**Hand-over after the visit to the floor-care customer**

They need a lidar robot vacuum cleaner with its own charging dock, for flats with pets. Owners are out all day and want the floor done when they come home. They plan 60,000 a year and want robot and dock ex works for 75 euro or less.

What the homes ask for:
- It must turn round between chair legs 400 mm apart (soft bristles may touch) and pass under furniture 115 mm above the floor.
- Some sofas hang lower. It must notice that its top has caught, and back out.
- Hard floors and 3 mm carpet, door sills up to 15 mm, open stairs. Dry rooms, much hair.
- It must feel a touch from the front or the flank, and leave no marks on furniture.

Performance:
- At least 0.25 m/s and 2 kPa of suction.
- 90 minutes on a charge, full again within 6 hours.
- Rated power 35 W at 14.4 V. Their service network stocks packs of that voltage.
- Half a litre of dirt, about 0.15 kg, without bags. The owner wants to see how full it is.

Handling:
- Robot and dock together at most 3.2 kg, empty.
- Emptying, washing the filter and clearing hair without tools.
- The dock takes their existing mains adapter: 19 V, 1 A, 5.5 x 2.1 mm plug.

They will pay for one good-looking surface, the top. Everything else may be plain. Processes and suppliers are ours to choose.

# The design

## What the flat demands

Robot and dirt weigh about 2.85 kg, or 28 N. These cases size the drive:

- **Carpet:** rolling drag of 0.15 x 28 N = 4.2 N, or 0.07 N m per wheel of 32.5 mm radius.
- **Sill:** the pan's front ramp rises at about 58 degrees. With the centre of mass about 15 mm ahead of the axle, the nose presses on it with 28 x 15/155 = 2.7 N. At a friction of 0.3 the push is 2.7 x tan 74° = 9.4 N, or 0.15 N m per wheel. The larger pack named below weighs about 90 g more, 82 mm ahead of the axle: 0.9 x 82/155 = 0.5 N more on the nose, which makes it 0.18 N m. Then the wheels climb it themselves: still on the floor, they meet its edge 27.4 mm ahead of the axle, where the springs' 6.9 N needs 0.19 N m. Once they are pushed up to their stops, with the belly on the sill, the edge is 23.5 mm ahead, and roughly 9 N on each wheel needs 0.21 N m.
- **Collision:** ½ x 2.85 x 0.29² = 0.12 J.

## Turning between chair legs

Two driven wheels and a caster turn the robot on the spot. With the axle 80 mm behind the centre, a 340 mm body would sweep 2 x (170 + 80) = 500 mm. I put the axle 5 mm behind the centre: 2 x 175 = 350 mm.

A bin lifted out through the top would compete with the scanner for the deck. A drawer at the rear leaves the turret alone and comes out by one latch. The body is 83 mm high and the turret 103 mm. The turret's cap slides back 2 mm onto a switch when a sofa catches it.

The battery and caster fill the front, the fan the middle, and the roller sits just ahead of the bin. The main board lies above the battery.

## Wheels that drop straight down

Fixed wheels would lose the floor when the belly rides on a sill. Each wheel therefore hangs on a swing arm, which is also its gear case. The pivot is 55 mm ahead of the axle and only 19 mm above the floor. Over 27 degrees the wheel drops 26 mm and ends 0.1 mm further back, 1.6 mm at most on the way. A pivot at motor height, 46 mm, would carry it 12 mm forward, through the end of its well.

The extension spring pulls with about 8.2 N at a lever of 46 mm, giving 8.2 x 46/55 = 6.9 N at the wheel. That is below the roughly 9 N of body weight on each wheel, so the robot normally rests on its upper stops.

## One set of gears for five drives

Five bought gearmotors would be quick to design, but the cost aim speaks against them. Plain brushed motors and our own acetal gears share teeth: 22 gears come from nine moulds, and one cluster gear serves all five drives.

| Drive | Reduction | Needs | Motor gives (90% per mesh) |
|---|---|---|---|
| Wheel, 85 rpm | 64.5 | 0.07 carpet, 0.15 sill (0.18 with the larger pack), 0.21 as the wheels climb it | 4.8 mN m x 64.5 x 0.66 = 0.20 N m |
| Side brush, 170 rpm | 29.75 | 0.15 N assumed drag x 3 tufts x 72 mm = 0.03 | 1.9 x 29.75 x 0.73 = 0.04 N m |
| Roller, 1,300 rpm | 6 | 1.5 N assumed drag x 21 mm = 0.03 | 9.5 x 6 x 0.73 = 0.04 N m |

Three stages at the wheel would give 0.10 N m, too little for the sill. A stalled wheel at 0.8 N m puts 59 N on the last pinion's teeth: 59/(4 x 0.8 x 0.33) = 56 MPa, close to acetal's yield of about 65. The controller therefore cuts a stall short.

The wheel overhangs its sintered bush, so 28 N at the tyre become 28 x 22.7/13 = 49 N there: 49/(5 x 8 mm) = 1.2 MPa. The roller has a sealed ball bearing at its driven end and a bronze bush at the other.

## A roller that follows the carpet

A roller fixed to the chassis would take weight off the drive wheels on carpet. Roller, motor and housing form one head on two trailing arms, free from 1 mm below the floor to 4 mm above it. The price is a sliding joint to the bin. A felt frame covers it with about 0.3 mm of running gap.

Air passes from the mouth through the bin, its foam and pleated filter, the fan and the left grille. The bought blower is rated at 2.3 kPa.

## Touching furniture and finding stairs

The bumper moves 3 mm back and 2.7 mm sideways onto two switches. Four leaf-spring arms push back with about 0.35 N/mm x 4.2 mm = 1.5 N each at full travel, 5 N in all. The wheels' rated push of 2 x 0.15/0.0325 = 9 N closes it. A rubber strip at 170 mm radius touches first.

Three infrared sensors look down. The front one is 36 mm ahead of the trailing caster's contact, which leaves 36/289 = 0.12 s to stop.

## Pieces and how they are made

At 60,000 a year moulds pay for themselves, and snaps replace screws where the owner opens things.

| Family | Material | Process | What it asks of the shape |
|---|---|---|---|
| Chassis, shell, bumper, housings, dock body | ABS | injection moulding | 0.6 degree draft, 4 degrees at shut-offs |
| Bin, windows, dock cap | PC | injection moulding | smoked; slides for ports |
| Top plate | PC, painted | injection moulding | clips; the only painted piece |
| Gear cases | PA6 | injection moulding | inside on one core |
| Gears, caster wheel | acetal | injection moulding | cored faces |
| Tyres, bumper rubber, blades | rubber | moulding | keys or glued faces |
| Axles, rods, stem | steel C10C | cold heading | round steps, knurls |
| Leaf springs; pads; dock contacts | stainless; brass; bronze | stamping | one thickness, bends |
| Seals | foam, felt | die cutting | flat outlines |

Bought, among others: scanner, fan, motors, pack, switches, bearings and screws.

## Power and leads

Four cells in series give 14.4 V and 2.6 Ah, 37 Wh. The dock feeds 19 V through two sprung contacts, and the charger gives the pack 0.61 A.

Battery, charging pads, motors and sensors have different plug series, so a motor's plug does not fit a sensor's socket. Leads to the top shell have loops, so it can be plugged in while held up. Leads to the arms and the brush head start on moving parts and need slack.

## Building and opening it

Wheel modules, brush drives, brush head, turret and bin are built on the bench. The chassis takes its switches and wheel housings, then the wheel modules from below, brush drives, caster, head, fan, ducts, board and battery. Shell, bumper and top plate close it. Roller, guard, side brushes and bin go on last.

The owner pulls the bin, unclips the guard, lifts out the roller and snaps off the side brushes. The battery is behind two screws.

## Against the brief

| Target | Verdict |
|---|---|
| Turn within 400 mm | met: 350 mm; soft tufts reach 34 mm past the rim |
| Under 115 mm | met: 103 mm |
| 3.2 kg with dock | met: 2.82 kg, and about 2.9 kg with the larger pack |
| 0.5 l, visible | met by volume, suction with a full bin to be tested: the tub holds about 220 x 70 x 33 mm less its finger recess, some 0.48 l; the lid adds about 0.1 l beside the filter. Both are smoked but translucent: if a test shows that the dirt is hard to see, they need a lighter tint |
| 0.25 m/s | met: 85 rpm gives 0.29 m/s |
| 2 kPa | to be tested on hard floor: 2.3 kPa at the fan's full 20 W, less leaks; it falls below 2 kPa at about 16 W. Missed with every drive at its rating, as on a sill: if the motors turn 60% of their power into work, and scanner and electronics draw the full 5 V x 1.2 A = 6 W of their supply, the 35 W limit leaves the fan 35 - 16/0.6 - 6 = 2 W, or about 0.5 kPa. Missed on carpet too: the loads above take 9.4 W from the motors, which leaves 35 - 9.4/0.6 - 6 = 13 W, or 1.8 kPa. The blower must give 2 kPa on less power; whether that must hold on a sill is to be asked of the buyer |
| 3 mm carpet | met for head travel: 4 mm; pick-up to be tested |
| 15 mm sill | missed with the side brushes' stiff arms, which can catch on it; with rubber ones to be tested: the bumper clears it by 1 mm, but the wheels' own climb needs 0.21 N m, just over their rated 0.20, and at first touch a friction of 27.4/17.5 = 1.57. The controller must allow that overload, and the tread must hook over the edge |
| 90 minutes | missed at full power: 37.4/35 h = 64 minutes; needs a mean of 25 W. The pack must grow to at least 35 x 1.5/14.4 = 3.65 Ah: four 21700 cells of 4 Ah give 99 minutes. Their bay is 6 mm longer and higher, so the fan's front lugs and the main board must make way |
| 35 W at 14.4 V | voltage met; power met by a limit: with every drive at its rating, motors, fan and scanner would add up to 37.5 W before the motors' losses and the electronics, so the controller slows the fan to hold the total at 35 W. The 2 W left for the fan on a sill show that this is just enough; should the motors turn less than 16/(35 - 6) = 55% into work, it slows the roller too; suction is to be tested within that limit |
| Full in 6 h | to be tested: 2.6/0.61 = 4.3 h plus the final taper; the larger pack needs 0.8 A: 4/0.8 = 5 h plus taper |
| Adapter | met: 16.8 V x 0.61 A = 10 W for the pack, which leaves 9 W for losses and electronics. Not shown for the larger pack: 13.4 W at 0.8 A leaves 5.6 W, less than the 6 W that scanner and electronics can draw, so the scanner must be off while charging and the rest be worked out; the dock's socket is made for the 5.5 x 2.1 mm plug |
| Stairs, low sofas, touch without marks | sensing provided, to be tested; in reverse only the limits named below guard the stairs |
| No tools for bin, filter, hair | met for access, by latch, clips and snaps; the foam can be washed, but the pleated pack is paper and must become washable fleece |
| 60,000 a year | processes chosen for it; cavities and cycle times to be worked out |
| 75 euro | not costed, which must come before the moulds are ordered; shared gears, plain motors and a single painted piece serve it |

Weak spots, which stay open:

- The felt joint leaks more when the head is lifted. If suction then falls short, a bellows must replace it.
- The side brushes' stiff arms hang about 2 mm above the floor and can catch a sill. They must be made of rubber that bends over its edge; how the hub grips the rubber has to be worked out, and how the rubber holds the tufts is to be tested. A sill met at a slant would strike an upright rim on the hub, so the hub rises at 49 degrees to 8.2 mm above the floor, just past the lip of its recess at 8 mm.
- The bumper springs absorb about 0.011 J of the 0.12 J, so the controller keeps the robot below 0.09 m/s near mapped furniture. Unmapped pieces can take the full blow; if that marks them, the rubber must be softer.
- No sensor looks down at the rear, so the robot may reverse only over floor that it has just crossed. But it leaves the dock backwards, even if set there by hand: the controller therefore backs it out by only 70 mm and then turns it. That clears the ramp and keeps the wheels within what the tail, 162 mm long behind the axle, already covers. But a tail can overhang a stair, so a rear cliff sensor must be added.
- There is no separate stop button; the key or lifting the robot stops the drives. The buyer must say whether that will do.

Open points, which the model below does not yet show:

- Larger pack with its charging current: no release without it.
- Rubber brush arms: no release without them either; the sill test comes before their mould is cut.
- Rear cliff sensor, also before release.
- Washable fleece in place of the paper filter pack.
- Blower that gives 2 kPa on less power.

design.py (build123d, millimetres) builds the pieces and their assembly, and ends with product, the parts list, where each made piece names the folder of its shop programs. Its other words: bodies: what moves as one, the first standing still; joins: how the copies of a body hold; joints: a tree, each at 0 in the pose drawn; stops: copies that meet at the end of a range; couples: gears, screws, belts and cables; followers: pushed along until they touch; rolls: how it runs on the floor; springs: their two ends; cables: drawn only; order: each copy with the way it comes from, and how far; show: about six seconds of the product at work; along: threaded on before the wire is fixed; bends: pressed aside as the other moves; limbs: a latch, tab or flap that bends as part of its piece; carries: the load of its use; yearly: how many are made in a year; spec: the ratings, loads, sizes and flows of such a product; drives: what moves each axis. Part 1 of 5:

FILE: design.py
"""Lidar robot vacuum cleaner on its charging dock. X is forward, Y left, Z up; the origin lies on the floor under the body's centre."""
import functools
import math

from build123d import *


# ---- Moulding and fastening
DRAFT = 0.6
SHUT_OFF = 4  # degrees, of edges along which the mould's halves shut on each other
WALL = 2
COVE, RIB_COVE = 1.1, 0.6  # radii of the inside corners between walls, and at the roots of ribs
SIDES = (1, -1)  # left, right
PILOT, BOSS, CLEAR = 2.3, 6, 3.3  # for 2.9 tapping screws
SMALL_PILOT, SMALL_BOSS, SMALL_CLEAR = 1.8, 4.8, 2.6  # for 2.2 tapping screws
PRESS = 0.03

# ---- Body
BODY_R, SHOULDER_R = 167, 165.6
PAN_Z, PAN_TOP, PAN_R = 10, 12.5, 148
SKIRT_Z, FLANGE_Z, BAND_Z = 16, 18.8, 21
SILL = 17  # that the robot climbs
LEDGE_Z, PAD_Z = 11.7, 13.5  # seat of the hatch and the wheel covers, and the top of its pad
FRONT_WALL_R = 156
DECK_Z, DECK_TOP = 72, 74.4
SHOULDER_Z, GROOVE_Z, TOP_Z, HEIGHT = 75, 78, 83, 103
PLATE_R, PLATE_UNDER, RIDGE_R = 145, 80.7, 153
SHELL_END_X, BUMPER_END_X, END_SLANT = -13.7, -3.4, 0.55
SHELL_SCREWS = [(x, s * y) for x, y in ((133, 58), (5, 151.5), (-90, 123)) for s in SIDES]
SHELL_JOINT_Z = 55
BOSS_Z = 19  # top of the low bosses on the pan
GRILLE_X, GRILLE_Z, GRILLE_PITCH, GRILLE_SLOTS, SLOT_H = (-102, -35), 29, 4, 5, 2
RESET_ANGLE, RESET_R = -116, 155.5  # the switch that a pin reaches through the right grille's top slot
CLIP_ANGLES, CLIP_W, CLIP_Z = [s * a for a in (10, 55, 110) for s in SIDES], 8, 70

# ---- Bumper
BUMPER_R, BUMPER_WALL, BUMPER_TRAVEL = 167.9, 2.4, 3
BUMPER_SWAY, BUMPER_STOP, STOP_SPREAD, END_LUG_Y = 2.5, 2.2, 3.3, 157  # its play to each side; gap and degrees from a switch to the stop ribs
SKIN_LEAN = (BODY_R - SHOULDER_R) / (SHOULDER_Z - BAND_Z)
STRIP_IN_R, STRIP_SCREW_R = 156, 164
STRIP_ANGLES = [s * a for a in (17.5, 51.5, 82.5) for s in SIDES]
STRIP_SEAT, BUMPER_BOSS_TOP = 18.7, 30.2
WINDOW_X, WINDOW_Z, WINDOW_TOP, WINDOW_T, WINDOW_SINK = 12, 40, 66, 1.5, 1.3
RUBBER_Z, RUBBER_TOP, RUBBER_R = 27, 37, 170
LEAF_ANGLE, LEAF_BOSS_R, LEAF_R, LEAF_Z = 27, 151.5, 159.5, 41
LEAF_T, LEAF_W, LEAF_ROOT, LEAF_BEND = 0.3, 7, 3, 1.8
LEAF_KNEE, LEAF_ARM, LEAF_TOE, LEAF_RISE, LEAF_FALL, LEAF_FREE = 5, 29.4, 3, 4, 36, 3  # lengths and degrees of each arm
BUMP_ANGLE, BUMP_Z, SWITCH_H = 45, 55, 5.8
WALL_EYE_ANGLE, WALL_EYE_Z = -61, 50
BEACON_EYE, BEACON_PORT_Y, BEACON_PORT_Z = (141.5, 4), (2, 15), (50, 59)  # the docking receivers under the main board, and their ports

# ---- Gear cases: heights are from the face that the motor seats on
CASE_FLOOR, CASE_DEPTH, CASE_WALL, LID_TOP = 1.8, 10.7, 1.5, 12.4
STACK_Z, STACK_H = 2.3, 7.9
PIN_D, PIN_L, PIN_BORE = 2, 12, 2.1
PINION_TEETH, SHIFT, BACKLASH = 12, 0.3, 0.1
FIRST = (0.5, 26, 0.5, 3)  # cluster gears: module and teeth of the wheel, module of the pinion, width of the wheel
SECOND = (0.5, 36, 0.6, 3)
THIRD = (0.6, 42, 0.8, 3.5)
OUTPUT = (0.8, 34)
SOCKET_GEAR = (0.6, 24)
GEAR_W = 4
MOTOR_370 = dict(d=24.4, length=30.8, shaft=2, boss=6.4, pitch=17, thread=2)
MOTOR_320 = dict(d=24.4, length=18.3, shaft=2, boss=6.4, pitch=17, thread=2)
MOTOR_385 = dict(d=27.7, length=37.8, shaft=2.3, boss=10, pitch=16, thread=2.5)

# ---- Drive wheels
AXLE = (-5, 32.5)
TRACK, WHEEL_R, RIM_R, TYRE_W, TREAD_BLOCKS = 234, 32.5, 28, 18, 22
RIM_KEYS, RIM_KEY_R = range(0, 360, 45), 28.9
ARM_Y, ARM_AXLE_R, ARM_MOTOR_R = 128.6, 16.5, 15
WHEEL_MOTOR, PIVOT, HORN, HORN_R = (44.5, 46), (50, 19), (46, 65), 3.2
ARM_SWING = 27
ROD_D, ROD_LUGS, ROD_L = 3, ((96, 101), (121.4, 126.4)), 42
AXLE_D, BUSH_D, BUSH_L = 5, 9, 8
ANCHOR, ANCHOR_D, HORN_HOLE, SPRING_WIRE = (-33, 138.4), 3.6, 2, 0.6
WELL = [(28, 106.4), (28, 147), (-28, 147), (-28, 132), (-43, 132), (-43, 106.4)]
COVER_X, COVER_Y = (20, 64), 82
COVER_SCREWS = [(58.5, 87), (25, 87), (43.5, 146)]
MODULE_WAY = [(27, 106.4), (28, 106.4), (28, 89.6), (55, 89.6), (55, 92), (60, 92), (60, 142.1, 1.5), (27, 142.1)]  # under the cover: the arm and its motor pass through it
HOOD_SCREWS, HOOD_Y, HOOD_TOP = [(-49.5, 113), (69, 108.5)], (104.6, 131.2), 70.6
DROP_SWITCH = (14.45, 96.8, 37.6)  # behind the motor, which presses it in the last 4 mm of the wheel's drop
HUB_WEB, HUB_FLANGE = 1.9, (29.2, 0.9)

# ---- Caster, pads, cliff sensors, battery
CASTER_X, SOCKET_R, CASTER_R, CASTER_TRAIL, CASTER_WHEEL_R, CASTER_WHEEL_W = 121, 21.5, 18, 9, 8, 14
SOCKET_Z, STEM_D, STEM_SEAT, STEM_TOP = 27, 4, 26, 36
PAD_X, PAD_Y, PAD_L, PAD_W, PAD_T, PAD_FACE, PAD_TAB, PLINTH_T = 116, 33, 21, 16, 0.46, 7, 5, 1.8
CLIFFS = [(148, 0, 90), (76, 125, -31.3), (76, -125, 31.3)]  # x, y, direction of the long side
CLIFF_L, CLIFF_W, CLIFF_H = 20, 8, 9
HATCH_X, HATCH_Y, HATCH_SCREW, HATCH_TAB_Y = (54, 98.5), 54, (93.5, 48.5), 48
HATCH_GATE_Y, GATE_ROOM = 14, 0.6  # the seam is so much wider where the stub of the hatch's gate stands
BAY_X, BAY_Y, BAY_TOP = (57, 96.5), 42, 50.2
CELL_D, PACK_L, PACK_PLAY = 18.5, 69, 0.6  # four 18650 cells in shrink wrap
PACK_SOCKET, PACK_PLUG, PACK_PITCH = (0, -37.4, -15), (9.85, 5.3, 14), 3  # Micro-Fit 3.0, three poles

# ---- Side brushes
BRUSH_X, BRUSH_Y, BRUSH_R, BRUSH_HUB_R, BRUSH_ARM_R = 90, 97, 72, 12.5, 26
BRUSH_POSE = {1: -12, -1: -33}
BRUSH_DRIVE_ANGLE, BRUSH_DRIVE_Z, BRUSH_CASE_R = 62, 29.9, (16.5, 14)
BRUSH_EARS, BRUSH_LID_EARS = [(23, 18.3), (23, -18.3)], [(12, 17.4), (36, -16.3)]
BRUSH_SHAFT, BRUSH_FLATS, DOME_TOP = 7, (3.6, 4.6), 14.8  # the shaft's end is oblong, so that the brush goes on only where it snaps
BRUSH_SHOULDER, BRUSH_BARB_Z, BRUSH_SEAT = 12.6, 11.2, 6

# ---- Roller
ROLLER, ROLLER_R, ROLLER_Y, ROLLER_L = (-45, 21), 21, 3, 177
CORE_R, ROWS, ROW_TWIST, BLADE_T = 10, 3, 66, 1.4
ROLLER_SQUARE, ROLLER_PIN, ROLLER_BUSH = 5, (3, 16, 10), (6, 5)  # the pin's diameter, length and depth in the core; the bush's diameter and length
PIN_GROOVE = (2.2, 1, 3)  # diameter and ends of the groove by which the core's halves hold the pin
ROLLER_BEARING, BEARING_Z = (10, 15, 4), 1.2  # 6700-2RS, and its height in the gear case
STUDS, STUD_D, RING_R, RING_LAP = (22, 44, 66), 2, (11.2, 12.6), 2.5  # what keys the rows to the core
GUARD_X, GUARD_Y, GUARD_Z, GUARD_TOP = (-73.1, -18.3), (-92.7, 99.7), 4, 11.2
GUARD_WAY = (-74, -17.6, -93.3, 100.3)  # the pan's opening, in which the guard floats
MOUTH_X, MOUTH_Y, CROSSBARS, LATCHES = (-61.5, -28.5), (-86.5, 93.5), (-28, 35), (-47, 54)
GUARD_HOOKS, HOOK_LEDGE, CATCH_BAR = (-62, 69), (-70.9, 12.7), (-6.4, -4.4, 14.6, 17)
MOUTH_SCOOP = (24, 2)  # half width and depth of the recess in the mouth's front lip
TUNNEL_R, ROLLER_DRIVE_Y, ROLLER_DRIVE_ANGLE, TUNNEL_END = 22.5, -91, 40, 96.5
ROLLER_CASE_R = (9.7, 15, 15)  # round the socket, the idler and the motor
HEAD_PIVOT, HEAD_ARM_Y, TRUNNION_D = (35, 21), 75, 4  # the brush head trails on two arms and rides on its roller
HEAD_DROP, HEAD_LIFT = 0.7, 3  # degrees: at the roller 1 mm below the floor and 4 mm above it
HEAD_RESTS, HEAD_SCREW_Y = [(-58, 104.5), (-62, -97.5)], 66.9
BLISTER, BLISTER_Z = (-53, -37, -104.4), 10.15  # a dent in the pan under the roller's gear case
THROAT_Y, THROAT_Z, THROAT_X, THROAT_RIM, THROAT_FELT = 42, (23, 44), -73, 45, 1

# ---- Bin
BIN_X, BIN_Y, BIN_FOOT_Y, BIN_R, BIN_WALL = -78, 113.4, 109.6, 166.35, 2.2
BIN_FLARE = ((-104.3, 110), (-110.4, 124.7))
RAIL_Z, BIN_SEAM, BIN_TOP = 18.3, 46, 71.5
GASKET_W, GASKET_T, GASKET_BEAD = 1.5, 2, 0.6
HANGER_X, HANGER_Y, HANGER_Z = (-131.5, -123.5), (42, 45.5, 47.5), (67.9, 69.8)  # two hooks under the deck carry the bin's tail
GRIP_RIBS = (152, 156, 160)
BULKHEAD_X, PORT_X, DUCT_X, INLET_SEAL, OUTLET_SEAL = -76.2, -75.05, -75.65, 3.8, 4
INLET, OUTLET = (38, 27, 41), (35, 59.5, 68)  # half width, sill, head
HINGE_X, HINGE_Y, HINGE_SEAT, KNUCKLE_R, LID_NOSE = -75.2, 72, 1.99, 2.6, 8.2
FILTER_X, FILTER_Y, FILTER_Z, FILTER_TOP = (-128.1, -82.6), 64.4, 46.5, 58.5
FILTER_SEAL, FILTER_GAP = (3, 4), 2.2  # width and height of the foam round the frame, and its room
LATCH_X, LATCH_Y, LATCH_WINDOW, LATCH_TRAVEL, LATCH_FLOOR = -152, 16.3, 13, 4, 27.6
FINGER_Z, TOOTH_X, SLIDER_BACK, TOOTH_BACK, TOOTH_TOP = 19, -158.5, -163.4, -163.3, 74
CATCH_ROOT, CATCH_X, STRIKE_X, HOOK_X, STRIKE_TOP = 42, -164.3, -163.9, -162.5, 20.9
HOUSING_X = LATCH_X - RIB_COVE  # the latch housing's walls end short of the radii in the lid's notch
BIN_SWITCH = (-71.85, -95, 38)

# ---- Fan and ducts
FAN_X, FAN_Z, FAN_TOP, FAN_R, FAN_EYE = 17, 30, 49, 35, 24
FAN_LUG_R, FAN_LUG_ANGLES = 41, (38, -38, 100, -100)
FAN_SPOUT = (-8, 48, 16)  # centre and side of the outlet
DUCT_Z, DUCT_TOP, DUCT_WALL = 51, 69, 2
DUCT_SCREWS = [(-13.5, -31), (-13.5, 86)]
SPEAKER_AT, SPEAKER_Z = (-62, -134), 22
MUFFLER_ANGLE, MUFFLER_R, MUFFLER = 113.5, 153, (36, 30, 8)

# ---- Lidar and keys
LIDAR_X, CAP_R, CAP_BAND_Z, PLATE_HOLE_R, PLATE_HOLE_SLOT = -68, 38.5, 95, 40.5, 6
LIDAR_SEAT, LIDAR_LUG_R, LIDAR_LUG_T = 77.2, 47, 1.5
CAP_ANGLES, LIDAR_ANGLES = (38, -38, 142, -142), (20, -20, 112, -112)
CAP_TRAVEL, CAP_LUG_R, CAP_LUG_W, CAP_LUG_Z, CAP_RING_Z, CAP_TAIL = 2, 48, 8.4, (76.9, 78.3), 79.7, 47  # the cap slides back onto a switch
TURRET_SWITCH, TURRET_LEAD = (-123.1, 5), (-68, -77)
LIDAR_MOTOR_R, LIDAR_MOTOR_ANGLE, LIDAR_BELT_Z, LIDAR_PULLEYS = 56, -80, 77.9, (28, 5)
KEY_X, KEY_W, KEY_PITCH = 92, 20, 19
KEY_BOARD_Z, KEY_BOARD_T, KEY_SCREW_X, KEY_SADDLE_Y, KEY_AXIS_Z, TRUNNION_R = 74.8, 1, 25, 13, 79.5, 1.1

# ---- Main board
BOARD_Z, BOARD_T = 59, 1.6
BOARD_HALF = [(44, 76), (105, 76), (122, 48), (146, 30)]
BOARD_SCREWS = [(x, s * y) for x, y in ((62, 36), (131, 12)) for s in SIDES]
BOARD_REAR, BOARD_SIDE = BOARD_HALF[0]
PLUGS = {  # the middle of each socket's mouth on the board's edge, and the way it faces
    "lidar": (BOARD_REAR, -24, 180), "battery": (BOARD_REAR, -39, 180), "roller": (BOARD_REAR, -50, 180), "bin": (BOARD_REAR, -57, 180), "speaker": (BOARD_REAR, -64, 180),
    "fan": (BOARD_REAR, 30, 180), "pads": (134, 39, 53), "front cliff": (134, -39, -53), "wall": (76, -BOARD_SIDE, -90),
    **{f"{side} {name}": (x, s * y, s * way) for side, s in (("left", 1), ("right", -1))
       for name, (x, y, way) in {"wheel": (53.5, BOARD_SIDE, 90), "drop": (66, BOARD_SIDE, 90), "cliff": (88, BOARD_SIDE, 90), "bump": (98.5, BOARD_SIDE, 90), "brush": (111, 66, 31)}.items()},
}
PLUG_PITCH = {"Micro-Fit": PACK_PITCH, "EH": 2.5, "PH": 2, "GH": 1.25, "PicoBlade": 1.25, "SH": 1}
PLUG_SERIES = {"battery": "Micro-Fit", "pads": "EH", "speaker": "GH", **dict.fromkeys(("wheel", "brush", "roller", "fan"), "PH"),
               **dict.fromkeys(("lidar", "cliff", "wall", "bump", "drop", "bin"), "PicoBlade"), **dict.fromkeys(("keys", "shell"), "SH")}
TOP_PLUGS, KEY_PLUG = {"keys": (88, 17, 90), "shell": (60, -50, 90)}, (74, 11)  # upright sockets with the way their pins run, and the other end of the keys' lead

# ---- Dock
DOCK_X, DOCK_Y, DOCK_SEAM, DOCK_TOP, DOCK_FRAME = (176, 213), 72, 42, 69, 7
RAMP_X, RAMP_TOP, DOCK_FOOT, DOCK_BASE_TOP = 104, 4.6, 1, 2.5
DOCK_SCREWS = [(x, s * y) for x, y in ((205, 62), (186, 46)) for s in SIDES]
DOCK_CAP_SCREWS, DOCK_BOARD_SCREWS = [(195, s * 55) for s in SIDES], [(201, s * 43) for s in SIDES]
DOCK_BOARD_Z, CONTACT_T, CONTACT_W, CONTACT_PEGS = 46, 0.4, 8, (158, 172)
CONTACT_KNEE, CONTACT_TAIL, CONTACT_BEND, CONTACT_FREE = 151, 192, 3, 5
DOCK_BOARD_X, DOCK_BOARD_Y, DOCK_PLUG_Y, DOCK_JACK_Y = (192, 209.5), 48, 28, -28
BEAM_PITCH, BEAM_MASK, BEAM_SLIT, BAFFLE_TOP = 6, (181, 5.5), 1.2, 58  # the beacon's diodes, and the baffles that part their beams


# ---- Outlines and drafted features
def polar(r, angle, about=(0, 0)):
    return about[0] + r * math.cos(math.radians(angle)), about[1] + r * math.sin(math.radians(angle))


def heading(a, b):
    return math.degrees(math.atan2(b[1] - a[1], b[0] - a[0]))


def lean_over(height):
    return height * math.tan(math.radians(DRAFT))


def mirrored(half):
    """The points of a symmetric outline from those of its left half."""
    return [*half, *[(x, -y, *r) for x, y, *r in reversed(half)]]


def outline(points):
    """A polygon; a third number rounds that corner."""
    with BuildSketch() as sketch:
        Polygon(*[p[:2] for p in points], align=None)
        for x, y, radius in (p for p in points if len(p) == 3):
            fillet(sketch.vertices().sort_by_distance((x, y, 0))[0], radius)
    return sketch.sketch


def rect(x0, x1, y0, y1, r=0):
    with BuildSketch() as sketch:
        with Locations(((x0 + x1) / 2, (y0 + y1) / 2)):
            RectangleRounded(abs(x1 - x0), abs(y1 - y0), r) if r else Rectangle(abs(x1 - x0), abs(y1 - y0))
    return sketch.sketch


def centred(length, width, r=0):
    return rect(-length / 2, length / 2, -width / 2, width / 2, r)


def disc(at, r):
    with BuildSketch() as sketch:
        with Locations(tuple(at)):
            Circle(r)
    return sketch.sketch


def link(a, ra, b, rb):
    """Two circles and the tangents between them."""
    way, splay = heading(a, b), math.degrees(math.acos((ra - rb) / math.dist(a, b)))
    with BuildSketch() as sketch:
        with BuildLine():
            ThreePointArc(polar(ra, way + splay, a), polar(ra, way + 180, a), polar(ra, way - splay, a))
            Line(polar(ra, way - splay, a), polar(rb, way - splay, b))
            ThreePointArc(polar(rb, way - splay, b), polar(rb, way, b), polar(rb, way + splay, b))
            Line(polar(rb, way + splay, b), polar(ra, way + splay, a))
        make_face()
    return sketch.sketch


def bent_strip(line, t, r):
    """A strip t thick to the left of a line of corners, with bends of inside radius r."""
    ways = [heading(a, b) for a, b in zip(line, line[1:])]
    turns = [(b - a + 180) % 360 - 180 for a, b in zip(ways, ways[1:])]
    near = [(*corner, r + t * (turn > 0)) for corner, turn in zip(line[1:], turns)]
    far = [(*polar(t / math.cos(math.radians(turn / 2)), way + 90 + turn / 2, corner), r + t * (turn < 0)) for corner, way, turn in zip(line[1:], ways, turns)]
    return outline([line[0], *near, line[-1], polar(t, ways[-1] + 90, line[-1]), *far[::-1], polar(t, ways[0] + 90, line[0])])


def prism(shape, z0, z1, lean=DRAFT, on=Plane.XY):
    """The outline at z0, its sides leaning in toward z1."""
    plane = on.offset(z0)
    with BuildPart() as body:
        with BuildSketch(plane):
            add(shape)
        extrude(amount=z1 - z0)
        if lean:
            sides = [f for f in body.faces() if abs(f.normal_at().dot(plane.z_dir)) < 0.5]
            draft(sides, plane, lean if z1 > z0 else -lean)
    return body.part


def rounded(shape, z0, z1, radius=COVE, lean=DRAFT, on=Plane.XY):
    """A prism with a radius round its end at z1."""
    with BuildPart() as body:
        add(prism(shape, z0, z1, lean, on))
        fillet(body.faces().sort_by(Axis(on.origin, on.z_dir))[-(z1 > z0)].edges(), radius)
    return body.part


def inside_corners(part, where=lambda point: True):
    """The edges along which two faces meet in a notch, of those whose middle lies there."""
    faces = {}
    for face in part.faces():
        for edge in face.edges():
            faces.setdefault(edge, []).append((face, edge))
    corners = []
    for edge, sides in faces.items():
        point = edge @ 0.5
        if len(sides) == 2 and where(point):
            first, second = (face.normal_at(point) for face, _ in sides)
            if first.cross(second).dot(sides[0][1] % 0.5) < -0.5:
                corners.append(edge)
    return corners


def slab(shape, z0, z1, on=Plane.XY):
    return prism(shape, z0, z1, 0, on)


def across(shape, y0, y1, lean=0):
    """An outline in X and Z, drawn out along Y."""
    return prism(shape, -y0, -y1, lean, Plane.XZ)


def along(shape, x0, x1, lean=0):
    """An outline in Y and Z, drawn out along X."""
    return prism(shape, x0, x1, lean, Plane.YZ)


def turned(profile, at=(0, 0), seam=0):
    """A profile of radii and heights, revolved about an upright axis."""
    with BuildPart() as body:
        with BuildSketch(Plane.XZ.rotated((0, 0, seam))):
            add(outline(profile))
        revolve(axis=Axis.Z)
    return Pos(*at) * body.part


def post(at, d, root, tip, *radius):
    """A drafted boss or core, d across at its tip, which a radius rounds."""
    return turned([(0, root), (d / 2 + lean_over(abs(tip - root)), root), (d / 2, tip, *radius), (0, tip)], at)


def pin(at, d, z0, z1):
    return slab(disc(at, d / 2), z0, z1)


def press_seat(at, d, floor, grip, mouth):
    """A bore that is straight up to where it grips, and drafted from there to its mouth."""
    return turned([(0, floor), (d / 2, floor), (d / 2, grip), (d / 2 + 0.1, grip + 0.5), (d / 2 + 0.1 + lean_over(mouth - grip), mouth), (0, mouth)], at)


def rib(a, b, t, root, tip):
    """A drafted rib from a to b, t thick at its tip."""
    half = t / 2 + lean_over(abs(tip - root))
    return Pos(*a) * Rot(0, 0, heading(a, b)) * prism(rect(0, math.dist(a, b), -half, half), root, tip)


def countersink(at, head, z, way):
    """Clearance and 90 degree seat for a countersunk screw that enters at z, going up (1) or down (-1)."""
    r = head / 2 + 0.15
    return turned([(0, z - way), (r, z - way), (r, z + way * 0.05), (r * 0.58, z + way * (0.05 + r * 0.42)), (r * 0.58, z + way * 3), (0, z + way * 3)], at)


def spun(angle, shape, about=(0, 0)):
    return Pos(*about) * Rot(0, 0, angle) * shape


def other_side(shape):
    return shape.mirror(Plane.XZ)


def both(*shapes):
    return [*shapes, *map(other_side, shapes)]


def end_zone(x, way):
    """All that lies ahead of (1) or behind (-1) the slanted cut at the bumper's ends."""
    return outline(mirrored([(way * 230, 190), (x - 22 * END_SLANT, 190), (x + 28 * END_SLANT, 140)]))


def flare_x(y, off=0):
    (x0, y0), (x1, y1) = BIN_FLARE
    return x0 + (y - y0) * (x1 - x0) / (y1 - y0) + off


def bay_outline(front, half, off=0):
    """The bin's plan, open to the rear: straight sides that flare out to the rim."""
    return outline(mirrored([(front, half), (flare_x(half, off), half), (flare_x(135, off), 135), (-200, 135)]))


def bumper_r(z):
    return BUMPER_R - SKIN_LEAN * (z - BAND_Z)


# ---- Chassis
def cover_outline(gap=0):
    plate = outline([(COVER_X[0] - gap, COVER_Y - gap, 5), (COVER_X[1] + gap, COVER_Y - gap, 5), (COVER_X[1] + gap, 160), (WELL[0][0] + 0.2 - gap, 160),
                     (WELL[0][0] + 0.2 - gap, WELL[0][1] - 0.2 + gap), (COVER_X[0] - gap, WELL[0][1] - 0.2 + gap)])
    x, y, _ = MODULE_WAY[-2]
    return (plate & disc((0, 0), PAN_R - 0.5 + gap)) + [rect(COVER_SCREWS[2][0] - 6 - gap, x + gap, 130, y + gap, 1.5), link(COVER_SCREWS[2], 3.6 + gap, (COVER_SCREWS[2][0], 138), 3.6 + gap)]


def hatch_outline(gap=0):
    return rect(HATCH_X[0] - gap, HATCH_X[1] + gap, -HATCH_Y - gap, HATCH_Y + gap, 5 + gap)


@functools.cache
def pan_room(into_wall=0):
    """The hollow of the pan, grown so far into its wall."""
    k = into_wall
    front = turned([(0, PAN_TOP - 1.2 * k), (147 + k / 2, PAN_TOP - 1.2 * k, 2 * COVE), (150 + k, 17 - k / 2), (150.1 + 1.4 * k, BAND_Z + 1), (0, BAND_Z + 1)], seam=180)
    rear = turned([(0, PAN_TOP - 1.2 * k), (147.8, PAN_TOP - 1.2 * k), (163.8 + k / 2, 16.8 - k), (164.9 + k, 18.7 - k / 2), (165 + 1.3 * k, BAND_Z + 1), (0, BAND_Z + 1)])
    return front + (rear & prism(end_zone(SHELL_END_X - 2.4 + k, -1), BAND_Z + 1, 5))


def brush_frame(side):
    return Pos(BRUSH_X, side * BRUSH_Y, BRUSH_DRIVE_Z) * Rot(0, 0, -side * BRUSH_DRIVE_ANGLE) * Rot(180, 0, 0)


def brush_screws():
    return [tuple((brush_frame(s) * Pos(*ear)).position)[:2] for s in SIDES for ear in BRUSH_EARS]


def switch_seat(root, top):
    """A rib with the two pegs that a microswitch is pressed on."""
    return [rib((-5, 0), (5, 0), 2.4, root, top), *[pin((x, 0), 2 + PRESS, top, top + 5) for x in (-3.25, 3.25)]]


def bump_place(side):
    return Rot(0, 0, side * BUMP_ANGLE) * Pos(FRONT_WALL_R, 0) * Rot(0, 0, -90)


def head_z(x, z, angle):
    """The height of a point of the brush head, when that is lifted so many degrees."""
    return polar(math.dist(HEAD_PIVOT, (x, z)), heading(HEAD_PIVOT, (x, z)) - angle, HEAD_PIVOT)[1]


def head_saddle(root):
    """The left one: a fork for the trunnion, and the boss of the screw that keeps it there."""
    x, z = HEAD_PIVOT
    r, y = TRUNNION_D / 2 + 0.1, HEAD_ARM_Y - 2.2
    fork = rib((x - 5, y), (x + 5, y), 1.8, root, z + r + 0.1) - across(disc(HEAD_PIVOT, r) + rect(x - r, x + r, z, z + 5), y - 3, y + 3)
    return [fork, post((x, HEAD_SCREW_Y), SMALL_BOSS, root, z + r + 0.1), rib((x, HEAD_SCREW_Y), (x, y), 1.3, root, z - r - 0.5)]


def bumper_stop(angle):
    """A rib that takes a blow before the switch beside it does."""
    reach = [(bumper_r(z) - BUMPER_WALL - BUMPER_STOP, z) for z in (BAND_Z, DECK_Z)]
    return spun(angle, rib((FRONT_WALL_R, 0), (BUMPER_R, 0), 1.4, BAND_Z, DECK_Z)) & turned([(0, BAND_Z), *reach, (0, DECK_Z)], seam=180)


def front_wall(boss_ways):
    """With its stop ribs, and a radius on each side of its root that the ways of the bumper's bosses cut into."""
    base, top = 1.5, 1.5 - lean_over(GROOVE_Z - WALL - BAND_Z)
    section = lambda half: [(FRONT_WALL_R + r, z, *radius) for z, r, *radius in mirrored(half)]
    foot = section([(BAND_Z - 0.5, base + 1.2), (BAND_Z, base + 1.2), (BAND_Z, base - 0.03, COVE), (BAND_Z + WALL, base - 0.06)])
    with BuildPart() as wall:
        add([turned(section([(BAND_Z, base), (GROOVE_Z - WALL, top)]), seam=180), *[bumper_stop(s * BUMP_ANGLE + k * STOP_SPREAD) for s in SIDES for k in SIDES]])
        fillet(inside_corners(wall.part, lambda p: p.Z < DECK_Z - 1), RIB_COVE)
        add(turned(foot, seam=180) - boss_ways)
        add(prism(end_zone(SHELL_END_X - 1, 1), BAND_Z - 1, 80), mode=Mode.INTERSECT)
    return wall.part

def make_chassis():
    fan_lugs = [polar(FAN_LUG_R, a, (FAN_X, 0)) for a in FAN_LUG_ANGLES]
    cliffs = [Pos(x, y) * Rot(0, 0, a) for x, y, a in CLIFFS]
    pads = [Pos(PAD_X, s * PAD_Y) for s in SIDES]
    domes = [(BRUSH_X, s * BRUSH_Y) for s in SIDES]
    low_bosses = [(x, s * y) for x, y in HOOD_SCREWS for s in SIDES]
    under_bosses = [(x, s * y) for x, y in (*COVER_SCREWS, HATCH_SCREW) for s in SIDES]
    leaf_bosses = [polar(LEAF_BOSS_R, s * LEAF_ANGLE) for s in SIDES]
    brush_seat = BRUSH_DRIVE_Z - LID_TOP
    root = PAN_TOP - 0.5
    with BuildPart() as chassis:
        # pan: ramped for sills and stepped for the bumper's strip in front, dished behind
        front = turned([(0, PAN_Z), (PAN_R, PAN_Z), (152, SKIRT_Z + 0.3), (152.1, FLANGE_Z, 1), (166, FLANGE_Z), (166, BAND_Z), (0, BAND_Z)], seam=180)
        back, left, right = [disc(at, BUMPER_R - BUMPER_WALL - 0.6) for at in ((-BUMPER_TRAVEL, 0), (0, BUMPER_SWAY), (0, -BUMPER_SWAY))]
        add(front & slab(end_zone(SHELL_END_X - 1, 1) & back & left & right, 5, 30))
        add(slab(end_zone(BUMPER_END_X + 1, -1) - disc((0, 0), 159), 5, 30), mode=Mode.SUBTRACT)
        boss_ways = [slab(rect(x - BUMPER_TRAVEL - 3.4, x + 3.25, math.copysign(END_LUG_Y - BUMPER_SWAY - 0.2, y), y + math.copysign(14, y), 0.5) if abs(y) > 160 else
                          link((x + BUMPER_SWAY + 0.2 - BUMPER_TRAVEL, y), BUMPER_SWAY + 3.4, (x + 12, y), BUMPER_SWAY + 3.4), 5, 30) for x, y in (polar(STRIP_SCREW_R, a) for a in STRIP_ANGLES)]
        add(boss_ways, mode=Mode.SUBTRACT)
        rear = turned([(0, PAN_Z), (PAN_R, PAN_Z), (165, 15), (BODY_R - 0.1, 18), (BODY_R, BAND_Z), (0, BAND_Z)])
        add(rear & prism(end_zone(SHELL_END_X, -1), BAND_Z, 5))
        add([place * prism(centred(CLIFF_L + 4.2, CLIFF_W + 4.2, 2), FLANGE_Z + 1, PAN_Z) for place in cliffs[1:]])
        add(prism(rect(142, 155.8, -CLIFF_L / 2 - 2.1, CLIFF_L / 2 + 2.1, 2), FLANGE_Z + 1, PAN_Z))
        add([place * prism(centred(29, 23, 4), PAN_Z, PAD_FACE + PAD_T, 30) for place in pads])
        add([turned([(0, PAN_Z), (30, PAN_Z), (17, 8), (0, 8)], at) & post((0, 0), 2 * PAN_R - 1, PAN_Z, 5) for at in domes])
        add([*[post(at, 33.6, 13, 8) for at in domes], *both(post(COVER_SCREWS[2], BOSS, FLANGE_Z + 1, LEDGE_Z)),
             prism(rect(BLISTER[0] - 2, BLISTER[1] + 2, BLISTER[2] - 1.8, GUARD_WAY[2] + 2, 2), PAN_Z, BLISTER_Z - 1.2, 30)])
        add(pan_room(), mode=Mode.SUBTRACT)
        add([place * rounded(centred(26.4, 19, 2.5), PAN_TOP + 0.1, PAD_FACE + PAD_T + PLINTH_T, RIB_COVE, 15) for place in pads], mode=Mode.SUBTRACT)
        add([turned([(0, PAN_TOP + 0.1), (27, PAN_TOP + 0.1), (17, 10.4), (0, 10.4)], at) & post((0, 0), 2 * PAN_R - 5.5, PAN_TOP + 1, 5) for at in domes], mode=Mode.SUBTRACT)

        # front wall behind the bumper, with its notches for sensors, switches and springs
        notches = [*[(s * 3, 7, BEACON_PORT_Z[0] - 2) for s in SIDES], (WALL_EYE_ANGLE, 9.1, WALL_EYE_Z), *[(s * LEAF_ANGLE, 5, LEAF_Z) for s in SIDES], *[(s * BUMP_ANGLE, 7.2, BUMP_Z) for s in SIDES]]
        add(front_wall(boss_ways) - [spun(a, prism(rect(145, 165, -half, half), 77, z)) for a, half, z in notches])

        # the pan's long ribs
        bent_rib = lambda line, top: prism(bent_strip(line, 1.65, COVE), root, top)
        add([*both(bent_rib([(-44.9, HOOD_Y[1]), (-44.9, HOOD_Y[0] - 0.1), (17, HOOD_Y[0] - 0.1)], BOSS_Z), rib((-2.5, 82), (-2.5, 102), 1.3, root, 29),
                   bent_rib([(43.2, 78), (43.2, 39.2), (BAY_X[0] - 1, 39.2)], 30) - prism(rect(46.5, 60, 30, 50), 31, 24)),
             bent_rib(mirrored([(29, 67.8), (-3.3, 67.8)]), 29) - prism(rect(-10, 10, -44, 44), 30, 25), post((FAN_X, 0), 58, root, 20) - post((FAN_X, 0), 54.9, 21, 10) - slab(rect(-20, -2.5, -30, 30), 5, 30)])
        fillet(inside_corners(chassis.part, lambda p: abs(p.Z - PAN_TOP) < 0.01 and p.X < BAY_X[0] and abs(p.Y) < WELL[3][1]), RIB_COVE)

        # the battery's bay on the hatch's seat
        with BuildPart() as bay:
            add([slab(hatch_outline(1.8), root, PAD_Z), rounded(rect(BAY_X[0] - 2.2, BAY_X[1] + 2.2, -BAY_Y - 2.2, BAY_Y + 2.2, 5), root, BAY_TOP + 1.8, COVE + 1.8)])
            fillet(inside_corners(bay.part), COVE)
            add(both(rib((70, BAY_Y + 1), (70, 66), 1.1, root, BOARD_Z)))
            fillet(inside_corners(bay.part, lambda p: p.Z < BAY_TOP + 1.5), RIB_COVE)

        # what stands in the pan
        stands = [post((CASTER_X, 0), 2 * SOCKET_R + 3.6, root, SOCKET_Z + WALL, WALL), post((CASTER_X, 0), 8, SOCKET_Z, STEM_TOP),
                  *[post(at, 33, 10.2, DOME_TOP, WALL) for at in domes], *[place * prism(centred(CLIFF_L + 3.8, CLIFF_W + 3.8, 1.8), PAN_Z + 0.3, root + CLIFF_H - 0.2) for place in cliffs],
                  *[post(at, SMALL_BOSS, SOCKET_Z + 1 if at[0] > BAY_X[1] else BAY_TOP + 1, BOARD_Z) for at in BOARD_SCREWS],
                  *[post(at, BOSS, root - 1, BOSS_Z) for at in low_bosses], *[post(at, SMALL_BOSS, root - 1.5, brush_seat) for at in brush_screws()],
                  *[prism(rect(CATCH_BAR[1] + 0.8, 2.8, y - 10.3, y + 10.3), root, 17) for y in LATCHES], *both(*head_saddle(root)),
                  *[pin((x, y), 3, root, head_z(x - 1.5, BOSS_Z, -HEAD_DROP)) for x, y in HEAD_RESTS], rib((-68, 112), (-58, 112), 1.2, root, DUCT_Z),
                  *[shape for x, y in DUCT_SCREWS for shape in (post((x, y), SMALL_BOSS, root, DUCT_Z), rib((x, y), (-4, y), 1.2, root, DUCT_Z - 3))],
                  *[shape for x, y in fan_lugs for shape in (rib((x - 4, y), (x + 4, y), 1.3, root, FAN_Z - 2), rib((x, y - 4), (x, y + 4), 1.3, root, FAN_Z - 2),
                                                             rib((x - 1.8, y), (x + 1.8, y), 3.2, root, FAN_Z - 2), pin((x, y), 3, FAN_Z - 2, FAN_Z + 5))],
                  *both(Pos(*ANCHOR) * rib((-ANCHOR_D / 2 - 0.5, 0), (ANCHOR_D / 2 + 0.5, 0), 2.2, root, DECK_Z - 0.5), rib((-42, ANCHOR[1]), (-29, ANCHOR[1]), 1.1, root, HORN[1] - 3.5),
                        *[Pos(*DROP_SWITCH[:2]) * Rot(0, 0, 90) * shape for shape in switch_seat(root, DROP_SWITCH[2])]),
                  *[Pos(*BIN_SWITCH[:2]) * Rot(0, 0, 90) * shape for shape in switch_seat(root, BIN_SWITCH[2])]]
        add(stands)
        bulkhead = prism(bent_strip(mirrored([*[(flare_x(y, 0.4), y) for y in (121.9, 114)], (BULKHEAD_X - 1.2, 114)]), 2.4, COVE), root, DECK_Z)
        bulkhead -= [prism(rect(-85, -70, -104, 86), 73, BIN_SWITCH[2]), prism(rect(-85, -70, -47, 47), 73, 19.5)]
        add(rib((PORT_X, -48.5), (PORT_X, 48.5), 1.2, root, DUCT_Z - 1.5) - prism(rect(-85, -70, -INLET[0] - 0.3, INLET[0] + 0.3), DUCT_Z, INLET[1]))  # the wall that the throat slides on
        rim_side = [bulkhead, *[post(at, 9 if abs(at[1]) > 150 else 10.2, root, SHELL_JOINT_Z) for at in SHELL_SCREWS], *[post(at, BOSS, root, 21.5) for at in under_bosses],
                    *[post(at, SMALL_BOSS, root, LEAF_Z) for at in leaf_bosses], *both(spun(LEAF_ANGLE, rib((LEAF_BOSS_R, 0), (FRONT_WALL_R, 0), 3.8, root, LEAF_Z))),
                    *both(slab(cover_outline(1.8) & disc((0, 0), PAN_R + 0.6), root, PAD_Z), rib((BULKHEAD_X, 111.2), (-103.5, 111.2), 1.6, root, RAIL_Z),
                          rib((-30, 148.4), (29, 148.4), 1.3, root, SHELL_JOINT_Z - 0.5), rib((-29.4, ANCHOR[1]), (-29.4, 148.4), 1.1, root, SHELL_JOINT_Z - 1),
                          spun(9, rib((142, 0), (FRONT_WALL_R, 0), 1.2, root, 36))),
                    post(SPEAKER_AT, 29, root, SPEAKER_Z) - post(SPEAKER_AT, 25.4, 30, 5) - prism(rect(SPEAKER_AT[0] - 2.5, SPEAKER_AT[0] + 2.5, -126, -110), 30, 17),
                    *[spun(MUFFLER_ANGLE, rib((MUFFLER_R - 5, s * (MUFFLER[0] / 2 + 0.1)), (MUFFLER_R + 5, s * (MUFFLER[0] / 2 + 0.1)), 1.2, root, 46)) for s in SIDES],
                    spun(MUFFLER_ANGLE, rib((MUFFLER_R, -MUFFLER[0] / 2), (MUFFLER_R, MUFFLER[0] / 2), 1.4, root, BAND_Z + 1))]
        inside = pan_room(1) + slab(disc((0, 0), 166), BAND_Z - 0.5, 80)
        add([shape & inside for shape in rim_side])
        add([bump_place(s) * shape for s in SIDES for shape in switch_seat(BAND_Z - 0.5, BUMP_Z)])

        # recesses and openings of the underside
        add([slab(hatch_outline(0.2) + Pos(HATCH_X[1], HATCH_GATE_Y) * centred(2 * (0.2 + GATE_ROOM), 6, 0.5), 5, LEDGE_Z), *both(slab(cover_outline(0.2), 5, LEDGE_Z)), slab(rect(-2, 28, -30, 30, 2), 5, PAN_Z + 0.3), pin((13, 0), 15, 5, PAN_Z + 0.7)], mode=Mode.SUBTRACT)
        mid = sum(BAY_X) / 2
        cradle = both(*[rib((mid + s * CELL_D / 2, PACK_L / 2 + PACK_PLAY), (mid + s * CELL_D / 2, BAY_Y + 1), 1, BAY_TOP + 1, 20) for s in SIDES],
                      *[rib((mid + s * (CELL_D + PACK_PLAY), 20), (mid + s * (CELL_D + 3), 20), 1, BAY_TOP + 1, 20) for s in SIDES])
        lead_in = prism(rect(mid - CELL_D - 2, mid + CELL_D + 2, -PACK_L / 2 - 3.5, PACK_L / 2 + 3.5), 19, 29, 20)
        add([rounded(rect(*BAY_X, -BAY_Y, BAY_Y, 3), LEDGE_Z, BAY_TOP) - [shape - lead_in for shape in cradle],
             post((CASTER_X, 0), 2 * SOCKET_R - 0.4, 5, SOCKET_Z, COVE) - post((CASTER_X, 0), 8, SOCKET_Z + 1, STEM_SEAT + 0.1),
             *[post(at, 29, 5, DOME_TOP - 1.8, COVE) for at in domes], *[post(at, 5.9 if abs(at[1]) > 150 else 6.8, 5, SHELL_JOINT_Z - WALL) for at in SHELL_SCREWS],
             *[prism(outline([(-10, y - 8.5), (1, y - 8.5, 5), (1, y + 8.5, 5), (-10, y + 8.5)]), PAN_Z, 15) for y in LATCHES]], mode=Mode.SUBTRACT)
        add([*both(slab(outline(WELL), 5, 15.6), slab(outline(MODULE_WAY), 5, BAND_Z + 1)),
             slab(rect(*GUARD_WAY, 3) + [rect(-20, -6.45, y - 8.5, y + 8.5) for y in LATCHES], 5, PAN_TOP + 0.5), slab(rect(GUARD_WAY[0], -60, GUARD_WAY[2], -80, 3), 5, 18),
             slab(bay_outline(BIN_X + 0.4, BIN_FLARE[0][1]), 5, 30),
             *[slab(rect(HATCH_X[0] - 0.2, HATCH_X[0] + 7, s * HATCH_TAB_Y - 3.2, s * HATCH_TAB_Y + 3.2), 11, PAD_Z + 1) for s in SIDES]], mode=Mode.SUBTRACT)
        add(across(outline([(151.6, PAN_Z - 1), (156, PAN_Z - 1), (156, SKIRT_Z + 0.6)]), -14, 14), mode=Mode.SUBTRACT)  # ramp on the front cliff sensor's block
        add(slab(rect(*BLISTER, GUARD_WAY[2] + 1), BLISTER_Z, PAN_TOP + 1), mode=Mode.SUBTRACT)
        add([place * prism(centred(CLIFF_L + 0.5, CLIFF_W + 0.5, 1.2), SOCKET_Z + 3, root) for place in cliffs], mode=Mode.SUBTRACT)
        add([place * slab(centred(CLIFF_L + 0.3 + 2 * GATE_ROOM, 3.5), root + CLIFF_H - 1.5, BAND_Z + 1) for place in cliffs], mode=Mode.SUBTRACT)  # room for the stubs of the windows' gates

        # holes
        add([*[place * slab(centred(CLIFF_L - 2, CLIFF_W - 2, 0.5), 5, PAN_TOP) for place in cliffs],
             *[place * slab(rect(s * (PAD_L / 2 + 0.1), s * (PAD_L / 2 + 1.2), -PAD_TAB / 2 - 0.15, PAD_TAB / 2 + 0.15), 5, 11) for place in pads for s in SIDES],
             *[pin(at, BRUSH_SHAFT + 1, 10, 16) for at in domes], pin((CASTER_X, 0), STEM_D + 0.2, STEM_SEAT - 1, STEM_TOP + 1),
             slab(rect(mid - 5.5, mid + 5.5, -40.4, -32.4, 1), BAY_TOP - 1, BAY_TOP + 3),  # for the battery's lead
             *[pin(at, CLEAR, 50, 60) for at in SHELL_SCREWS], *[pin(at, PILOT, 10.9, BOSS_Z + 1) for at in low_bosses], *[pin(at, PILOT, 11, 20.4) for at in under_bosses],
             *[pin(at, SMALL_PILOT, 11.3, 20) for at in brush_screws()], *[pin(at, SMALL_PILOT, DUCT_Z - 6, DUCT_Z + 1) for at in DUCT_SCREWS],
             *both(pin((HEAD_PIVOT[0], HEAD_SCREW_Y), SMALL_PILOT, 15.5, 25)), *[pin(at, SMALL_PILOT, LEAF_Z - 18, LEAF_Z + 1) for at in leaf_bosses],
             *[pin(at, SMALL_PILOT, 41 if at[0] > BAY_X[1] else BAY_TOP + 1.5, BOARD_Z + 1) for at in BOARD_SCREWS],
             *[post(at, 2, SOCKET_Z - 1, 39.5) for at in BOARD_SCREWS if at[0] > BAY_X[1]]], mode=Mode.SUBTRACT)

        # radii at the roots of what takes a blow or a pull
        on = lambda p, z: abs(p.Z - z) < 0.01
        ring = lambda p, x, y=0: math.dist((p.X, abs(p.Y)), (x, y))
        roots = [lambda p: on(p, SOCKET_Z + WALL) and ring(p, CASTER_X) < SOCKET_R or on(p, PAN_TOP) and abs(ring(p, CASTER_X) - SOCKET_R - WALL) < 0.5,  # caster's socket and its posts
                 lambda p: on(p, PAN_TOP) and (abs(p.X - BULKHEAD_X - 1.2) < 0.1 or abs(p.X - 2.8) < 0.1 and abs(p.Y) > FAN_R),  # bulkhead and latch pockets
                 lambda p: on(p, PAD_Z) and min(ring(p, *at) for at in COVER_SCREWS) < BOSS,  # bosses of the wheel covers
                 lambda p: WELL[2][0] < p.X < AXLE[0] and PAN_R + 1 < abs(p.Y) < PAN_R + 2 and p.Z < SKIRT_Z - 1.5,  # walls outside the wheels
                 lambda p: p.Z < 17 and math.dist((p.X, p.Y), SPEAKER_AT) < 15,  # speaker's cup
                 lambda p: 30 < p.Z < 45 and ring(p, *SHELL_SCREWS[2]) < BOSS and abs(p.Y) > SHELL_SCREWS[2][1],  # side screws' towers on the front wall
                 lambda p: 30 < p.Z < 45 and (abs(p.X - ANCHOR[0]) < 2.5 or ring(p, -28.6, 147.5) < 0.3)]  # posts of the wheels' springs
        fillet(inside_corners(chassis.part, lambda p: any(root_of(p) for root_of in roots)), RIB_COVE)
    return chassis.part


def make_battery_hatch():
    with BuildPart() as hatch:
        add(slab(hatch_outline(), PAN_Z, LEDGE_Z))
        tab = outline([(HATCH_X[0], LEDGE_Z), (HATCH_X[0] + 1.7, LEDGE_Z), (HATCH_X[0] + 1.6, 15), (HATCH_X[0] - 1.8, 15), (HATCH_X[0] - 1.8, PAD_Z + 0.15), (HATCH_X[0], PAD_Z + 0.15)])
        add([across(tab, s * HATCH_TAB_Y - 2.5, s * HATCH_TAB_Y + 2.5) for s in SIDES])  # tabs
        add([rib((x, 1 - BAY_Y), (x, BAY_Y - 1), 1.1, LEDGE_Z - 0.5, LEDGE_Z + 3.5) for x in (BAY_X[0] + 2.4, BAY_X[1] - 2.4)])
        add([countersink((HATCH_SCREW[0], s * HATCH_SCREW[1]), 5.5, PAN_Z, 1) for s in SIDES], mode=Mode.SUBTRACT)
    return hatch.part


def make_battery():
    r = CELL_D / 2
    with BuildPart() as pack:
        add(across(centred(2 * CELL_D, 2 * CELL_D, r), -PACK_L / 2, PACK_L / 2))
        fillet(pack.faces().filter_by(Axis.Y).edges(), 1)
        add(Pos(*PACK_SOCKET) * slab(rect(-6.6, 6.6, -3.4, 8), -1.5, 5))
        add(Pos(*PACK_SOCKET) * slab(plug_outline(-PRESS), 0, 6), mode=Mode.SUBTRACT)
    return pack.part


def plug_outline(gap=0):
    """Keyed by a rib, so that it goes in one way only."""
    length, width, _ = PACK_PLUG
    return centred(length + gap, width + gap) + rect(0, length / 2 + 0.7, 0.5 - gap / 2, 1.5 + gap / 2)


def make_battery_plug():
    with BuildPart() as plug:
        add(slab(plug_outline(), 0, PACK_PLUG[2]))
    return plug.part


def make_battery_pad():
    with BuildPart() as pad:
        with BuildSketch():
            RectangleRounded(24, 56, 2)
        extrude(amount=2)
    return pad.part


def make_charging_pad(folded=True):
    """The tabs go through the plinth and are folded over inside it."""
    t, half, rise = PAD_T, PAD_L / 2, PAD_T + PLINTH_T
    leg, lap = half + t, 3
    if folded:
        tab = [(half - 1, 0), (leg + t, 0, 2 * t), (leg + t, rise + t, 2 * t), (leg - lap, rise + t), (leg - lap, rise), (leg, rise, t), (leg, t, t), (half - 1, t)]
    else:
        top = rise - t + math.pi * 0.75 * t + lap - t
        tab = [(half - 1, 0), (leg + t, 0, 2 * t), (leg + t, top), (leg, top), (leg, t, t), (half - 1, t)]
    with BuildPart() as pad:
        with BuildSketch():
            RectangleRounded(PAD_L, PAD_W, 2)
        extrude(amount=t)
        add([spun(a, across(outline(tab), -PAD_TAB / 2, PAD_TAB / 2)) for a in (0, 180)])
    return pad.part


def make_cliff_window():
    with BuildPart() as cup:
        add(prism(centred(CLIFF_L + 0.2, CLIFF_W + 0.2, 1.1), CLIFF_H, 0))
        add(prism(centred(CLIFF_L - 2.2, CLIFF_W - 2.2, 0.3), CLIFF_H, 1.1), mode=Mode.SUBTRACT)
    return cup.part


def make_reflex_sensor():
    """Infrared emitter and receiver in one holder, looking toward -z, with its lead at the back."""
    with BuildPart() as sensor:
        add(slab(centred(CLIFF_L - 2.5, CLIFF_W - 2.5, 0.5), 0, 8))
        add([pin((s * 5, 0), 4.2, -1, 2) for s in SIDES], mode=Mode.SUBTRACT)
        add([turned([(0, 0.2), (1.5, 0.2, 1.2), (1.5, 2.5), (0, 2.5)], (s * 5, 0)) for s in SIDES])
        add(slab(centred(8, 3.5), 8, 10.5))
    return sensor.part


def make_switch_case():
    """Subminiature microswitch, 13 x 6: the lever lies at +y, the terminals at -y."""
    with BuildPart() as case:
        add(slab(rect(-6.4, 6.4, -1.5, 5), 0, SWITCH_H))
        chamfer(case.edges().filter_by(Axis.Z), 0.4)
        add([*[pin((x, 0), 2, -1, 7) for x in (-3.25, 3.25)], pin((-5.4, 5.3), 1.3, 1.2, 4.6), slab(rect(-2.75, -0.25, 2.2, 6), 2.05, 3.75)], mode=Mode.SUBTRACT)
        add([slab(rect(x - 0.25, x + 0.25, -5, -1.5), 2.3, 3.5) for x in (-5.08, 0, 5.08)])
    return case.part


def make_switch_lever():
    """Hinged at its origin, drawn at rest."""
    with BuildPart() as lever:
        add([pin((0, 0), 1.2, 1.3, 4.5), spun(12.5, slab(rect(0, 10.8, -0.15, 0.15), 1.3, 4.5))])
        add(Pos(3.9, 0, 2.9) * across(disc((0, 0), 0.8), -1.3, 0.85))
    return lever.part


def make_speaker():
    with BuildPart() as speaker:
        add(turned([(0, -5), (6.75, -5, 0.5), (6.75, -3.1), (11.4, -3.1), (11.7, -1.1), (14, -1.1), (14, 0), (12, 0), (12, -0.6), (9.3, -0.6), (4.9, -1.8), (0, -0.6)]))
        add(slab(rect(-2.5, 2.5, 7.2, 10.6), -3.9, -3.1))  # terminals
    return speaker.part


# ---- Top shell, plate, turret and keys
SHELL_SKIN = [(0, DECK_TOP), (139.6, DECK_TOP), (140, GROOVE_Z), (151.6, GROOVE_Z), (RIDGE_R, TOP_Z, 0.8), (159.5, 81.2, 14), (SHOULDER_R, SHOULDER_Z, 2), (BODY_R, BAND_Z), (0, BAND_Z)]
SHELL_ROOM = [(0, DECK_Z), (141.6, DECK_Z), (142, GROOVE_Z - WALL, RIB_COVE), (153.2, GROOVE_Z - WALL), (154.5, 80.5, RIB_COVE), (158.5, 79.4, 10), (SHOULDER_R - WALL, 74.2, COVE), (BODY_R - WALL, BAND_Z),
              (BODY_R - WALL, 15), (0, 15)]
SHELL_CORE = [(0, 73), (140.8, 73), (141, 77), (152.4, 77), (153.8, 81.7), (159, 80), (164.6, 74.6), (166, BAND_Z), (0, BAND_Z)]  # the middle of the wall
DECK_SKIN = [(0, DECK_TOP), (139.6, DECK_TOP), (140, GROOVE_Z), (FRONT_WALL_R, GROOVE_Z), (FRONT_WALL_R, 60), (0, 60)]


def grille_cores():
    """The slots of the left grille, as the side core draws them."""
    slots = [rect(*GRILLE_X, z - SLOT_H / 2 - 0.4, z + SLOT_H / 2 + 0.4, 1.2) for z in range(GRILLE_Z, GRILLE_Z + GRILLE_SLOTS * GRILLE_PITCH, GRILLE_PITCH)]
    return [across(slot, 175, 126.5) - turned([(0, 20), (163.5, 20), (163.5, 60), (0, 60)]) for slot in slots]


CAP_BOSSES = [polar(CAP_LUG_R, a) for a in CAP_ANGLES]
CAP_SPRING = dict(wire=0.35, outer=4, active_coils=8, free_length=15, fitted_length=11)
CAP_SPRING_SEATS = [(x - CAP_LUG_W / 2, y) for x, y in CAP_BOSSES if x < 0]
TURRET_SWITCH_AT = Pos(*TURRET_SWITCH) * Rot(0, 0, -90)
RESET_AT, RESET_Z = Rot(0, 0, RESET_ANGLE) * Pos(RESET_R, 5) * Rot(0, 0, -90), GRILLE_Z + (GRILLE_SLOTS - 1) * GRILLE_PITCH - SWITCH_H / 2


def hanger_taper(y, bottom):
    """The left hook and its window in the deck taper alike, where the mould's halves shut."""
    return prism(rect(HANGER_X[0], HANGER_X[1] + 0.3, HANGER_Y[0] - 0.3, y), DECK_TOP, bottom, SHUT_OFF)


def bin_hanger():
    """The left one; its foot is ramped where the bin meets it."""
    (x0, x1), (y0, y1, y2), (z0, z1) = HANGER_X, HANGER_Y, HANGER_Z
    foot = across(outline([(x0, z0), (x1 + 1, z0), (x1 + 1, z1), (x0 + 2.5, z1), (x0, z1 - 0.9)]), y0 - 1, y2)
    return (foot + slab(rect(x0 - 1, x1 + 1, y1, y2 + 1), z0, DECK_Z + 0.5)) & hanger_taper(y2 + 0.3, z0)


def hanger_window():
    return hanger_taper(HANGER_Y[1] + 0.5, HANGER_Z[0] + 0.5)


def spring_channel(x, y):
    """Bed, cheeks and end wall for one of the cap's springs."""
    end, root, axis, r = x - CAP_SPRING["fitted_length"] - 0.6, DECK_TOP - 0.5, sum(CAP_LUG_Z) / 2, CAP_SPRING["outer"] / 2
    return [rib((end, y - r - 1.5), (end, y + r + 1.5), 1.15, root, axis + r + 0.4), rib((end, y), (x - 3.5, y), 1.2, root, axis - r - 0.1),
            *[rib((end, y + s * (r + 0.9)), (x - 3.5, y + s * (r + 0.9)), 1.1, root, axis + r) for s in SIDES]]
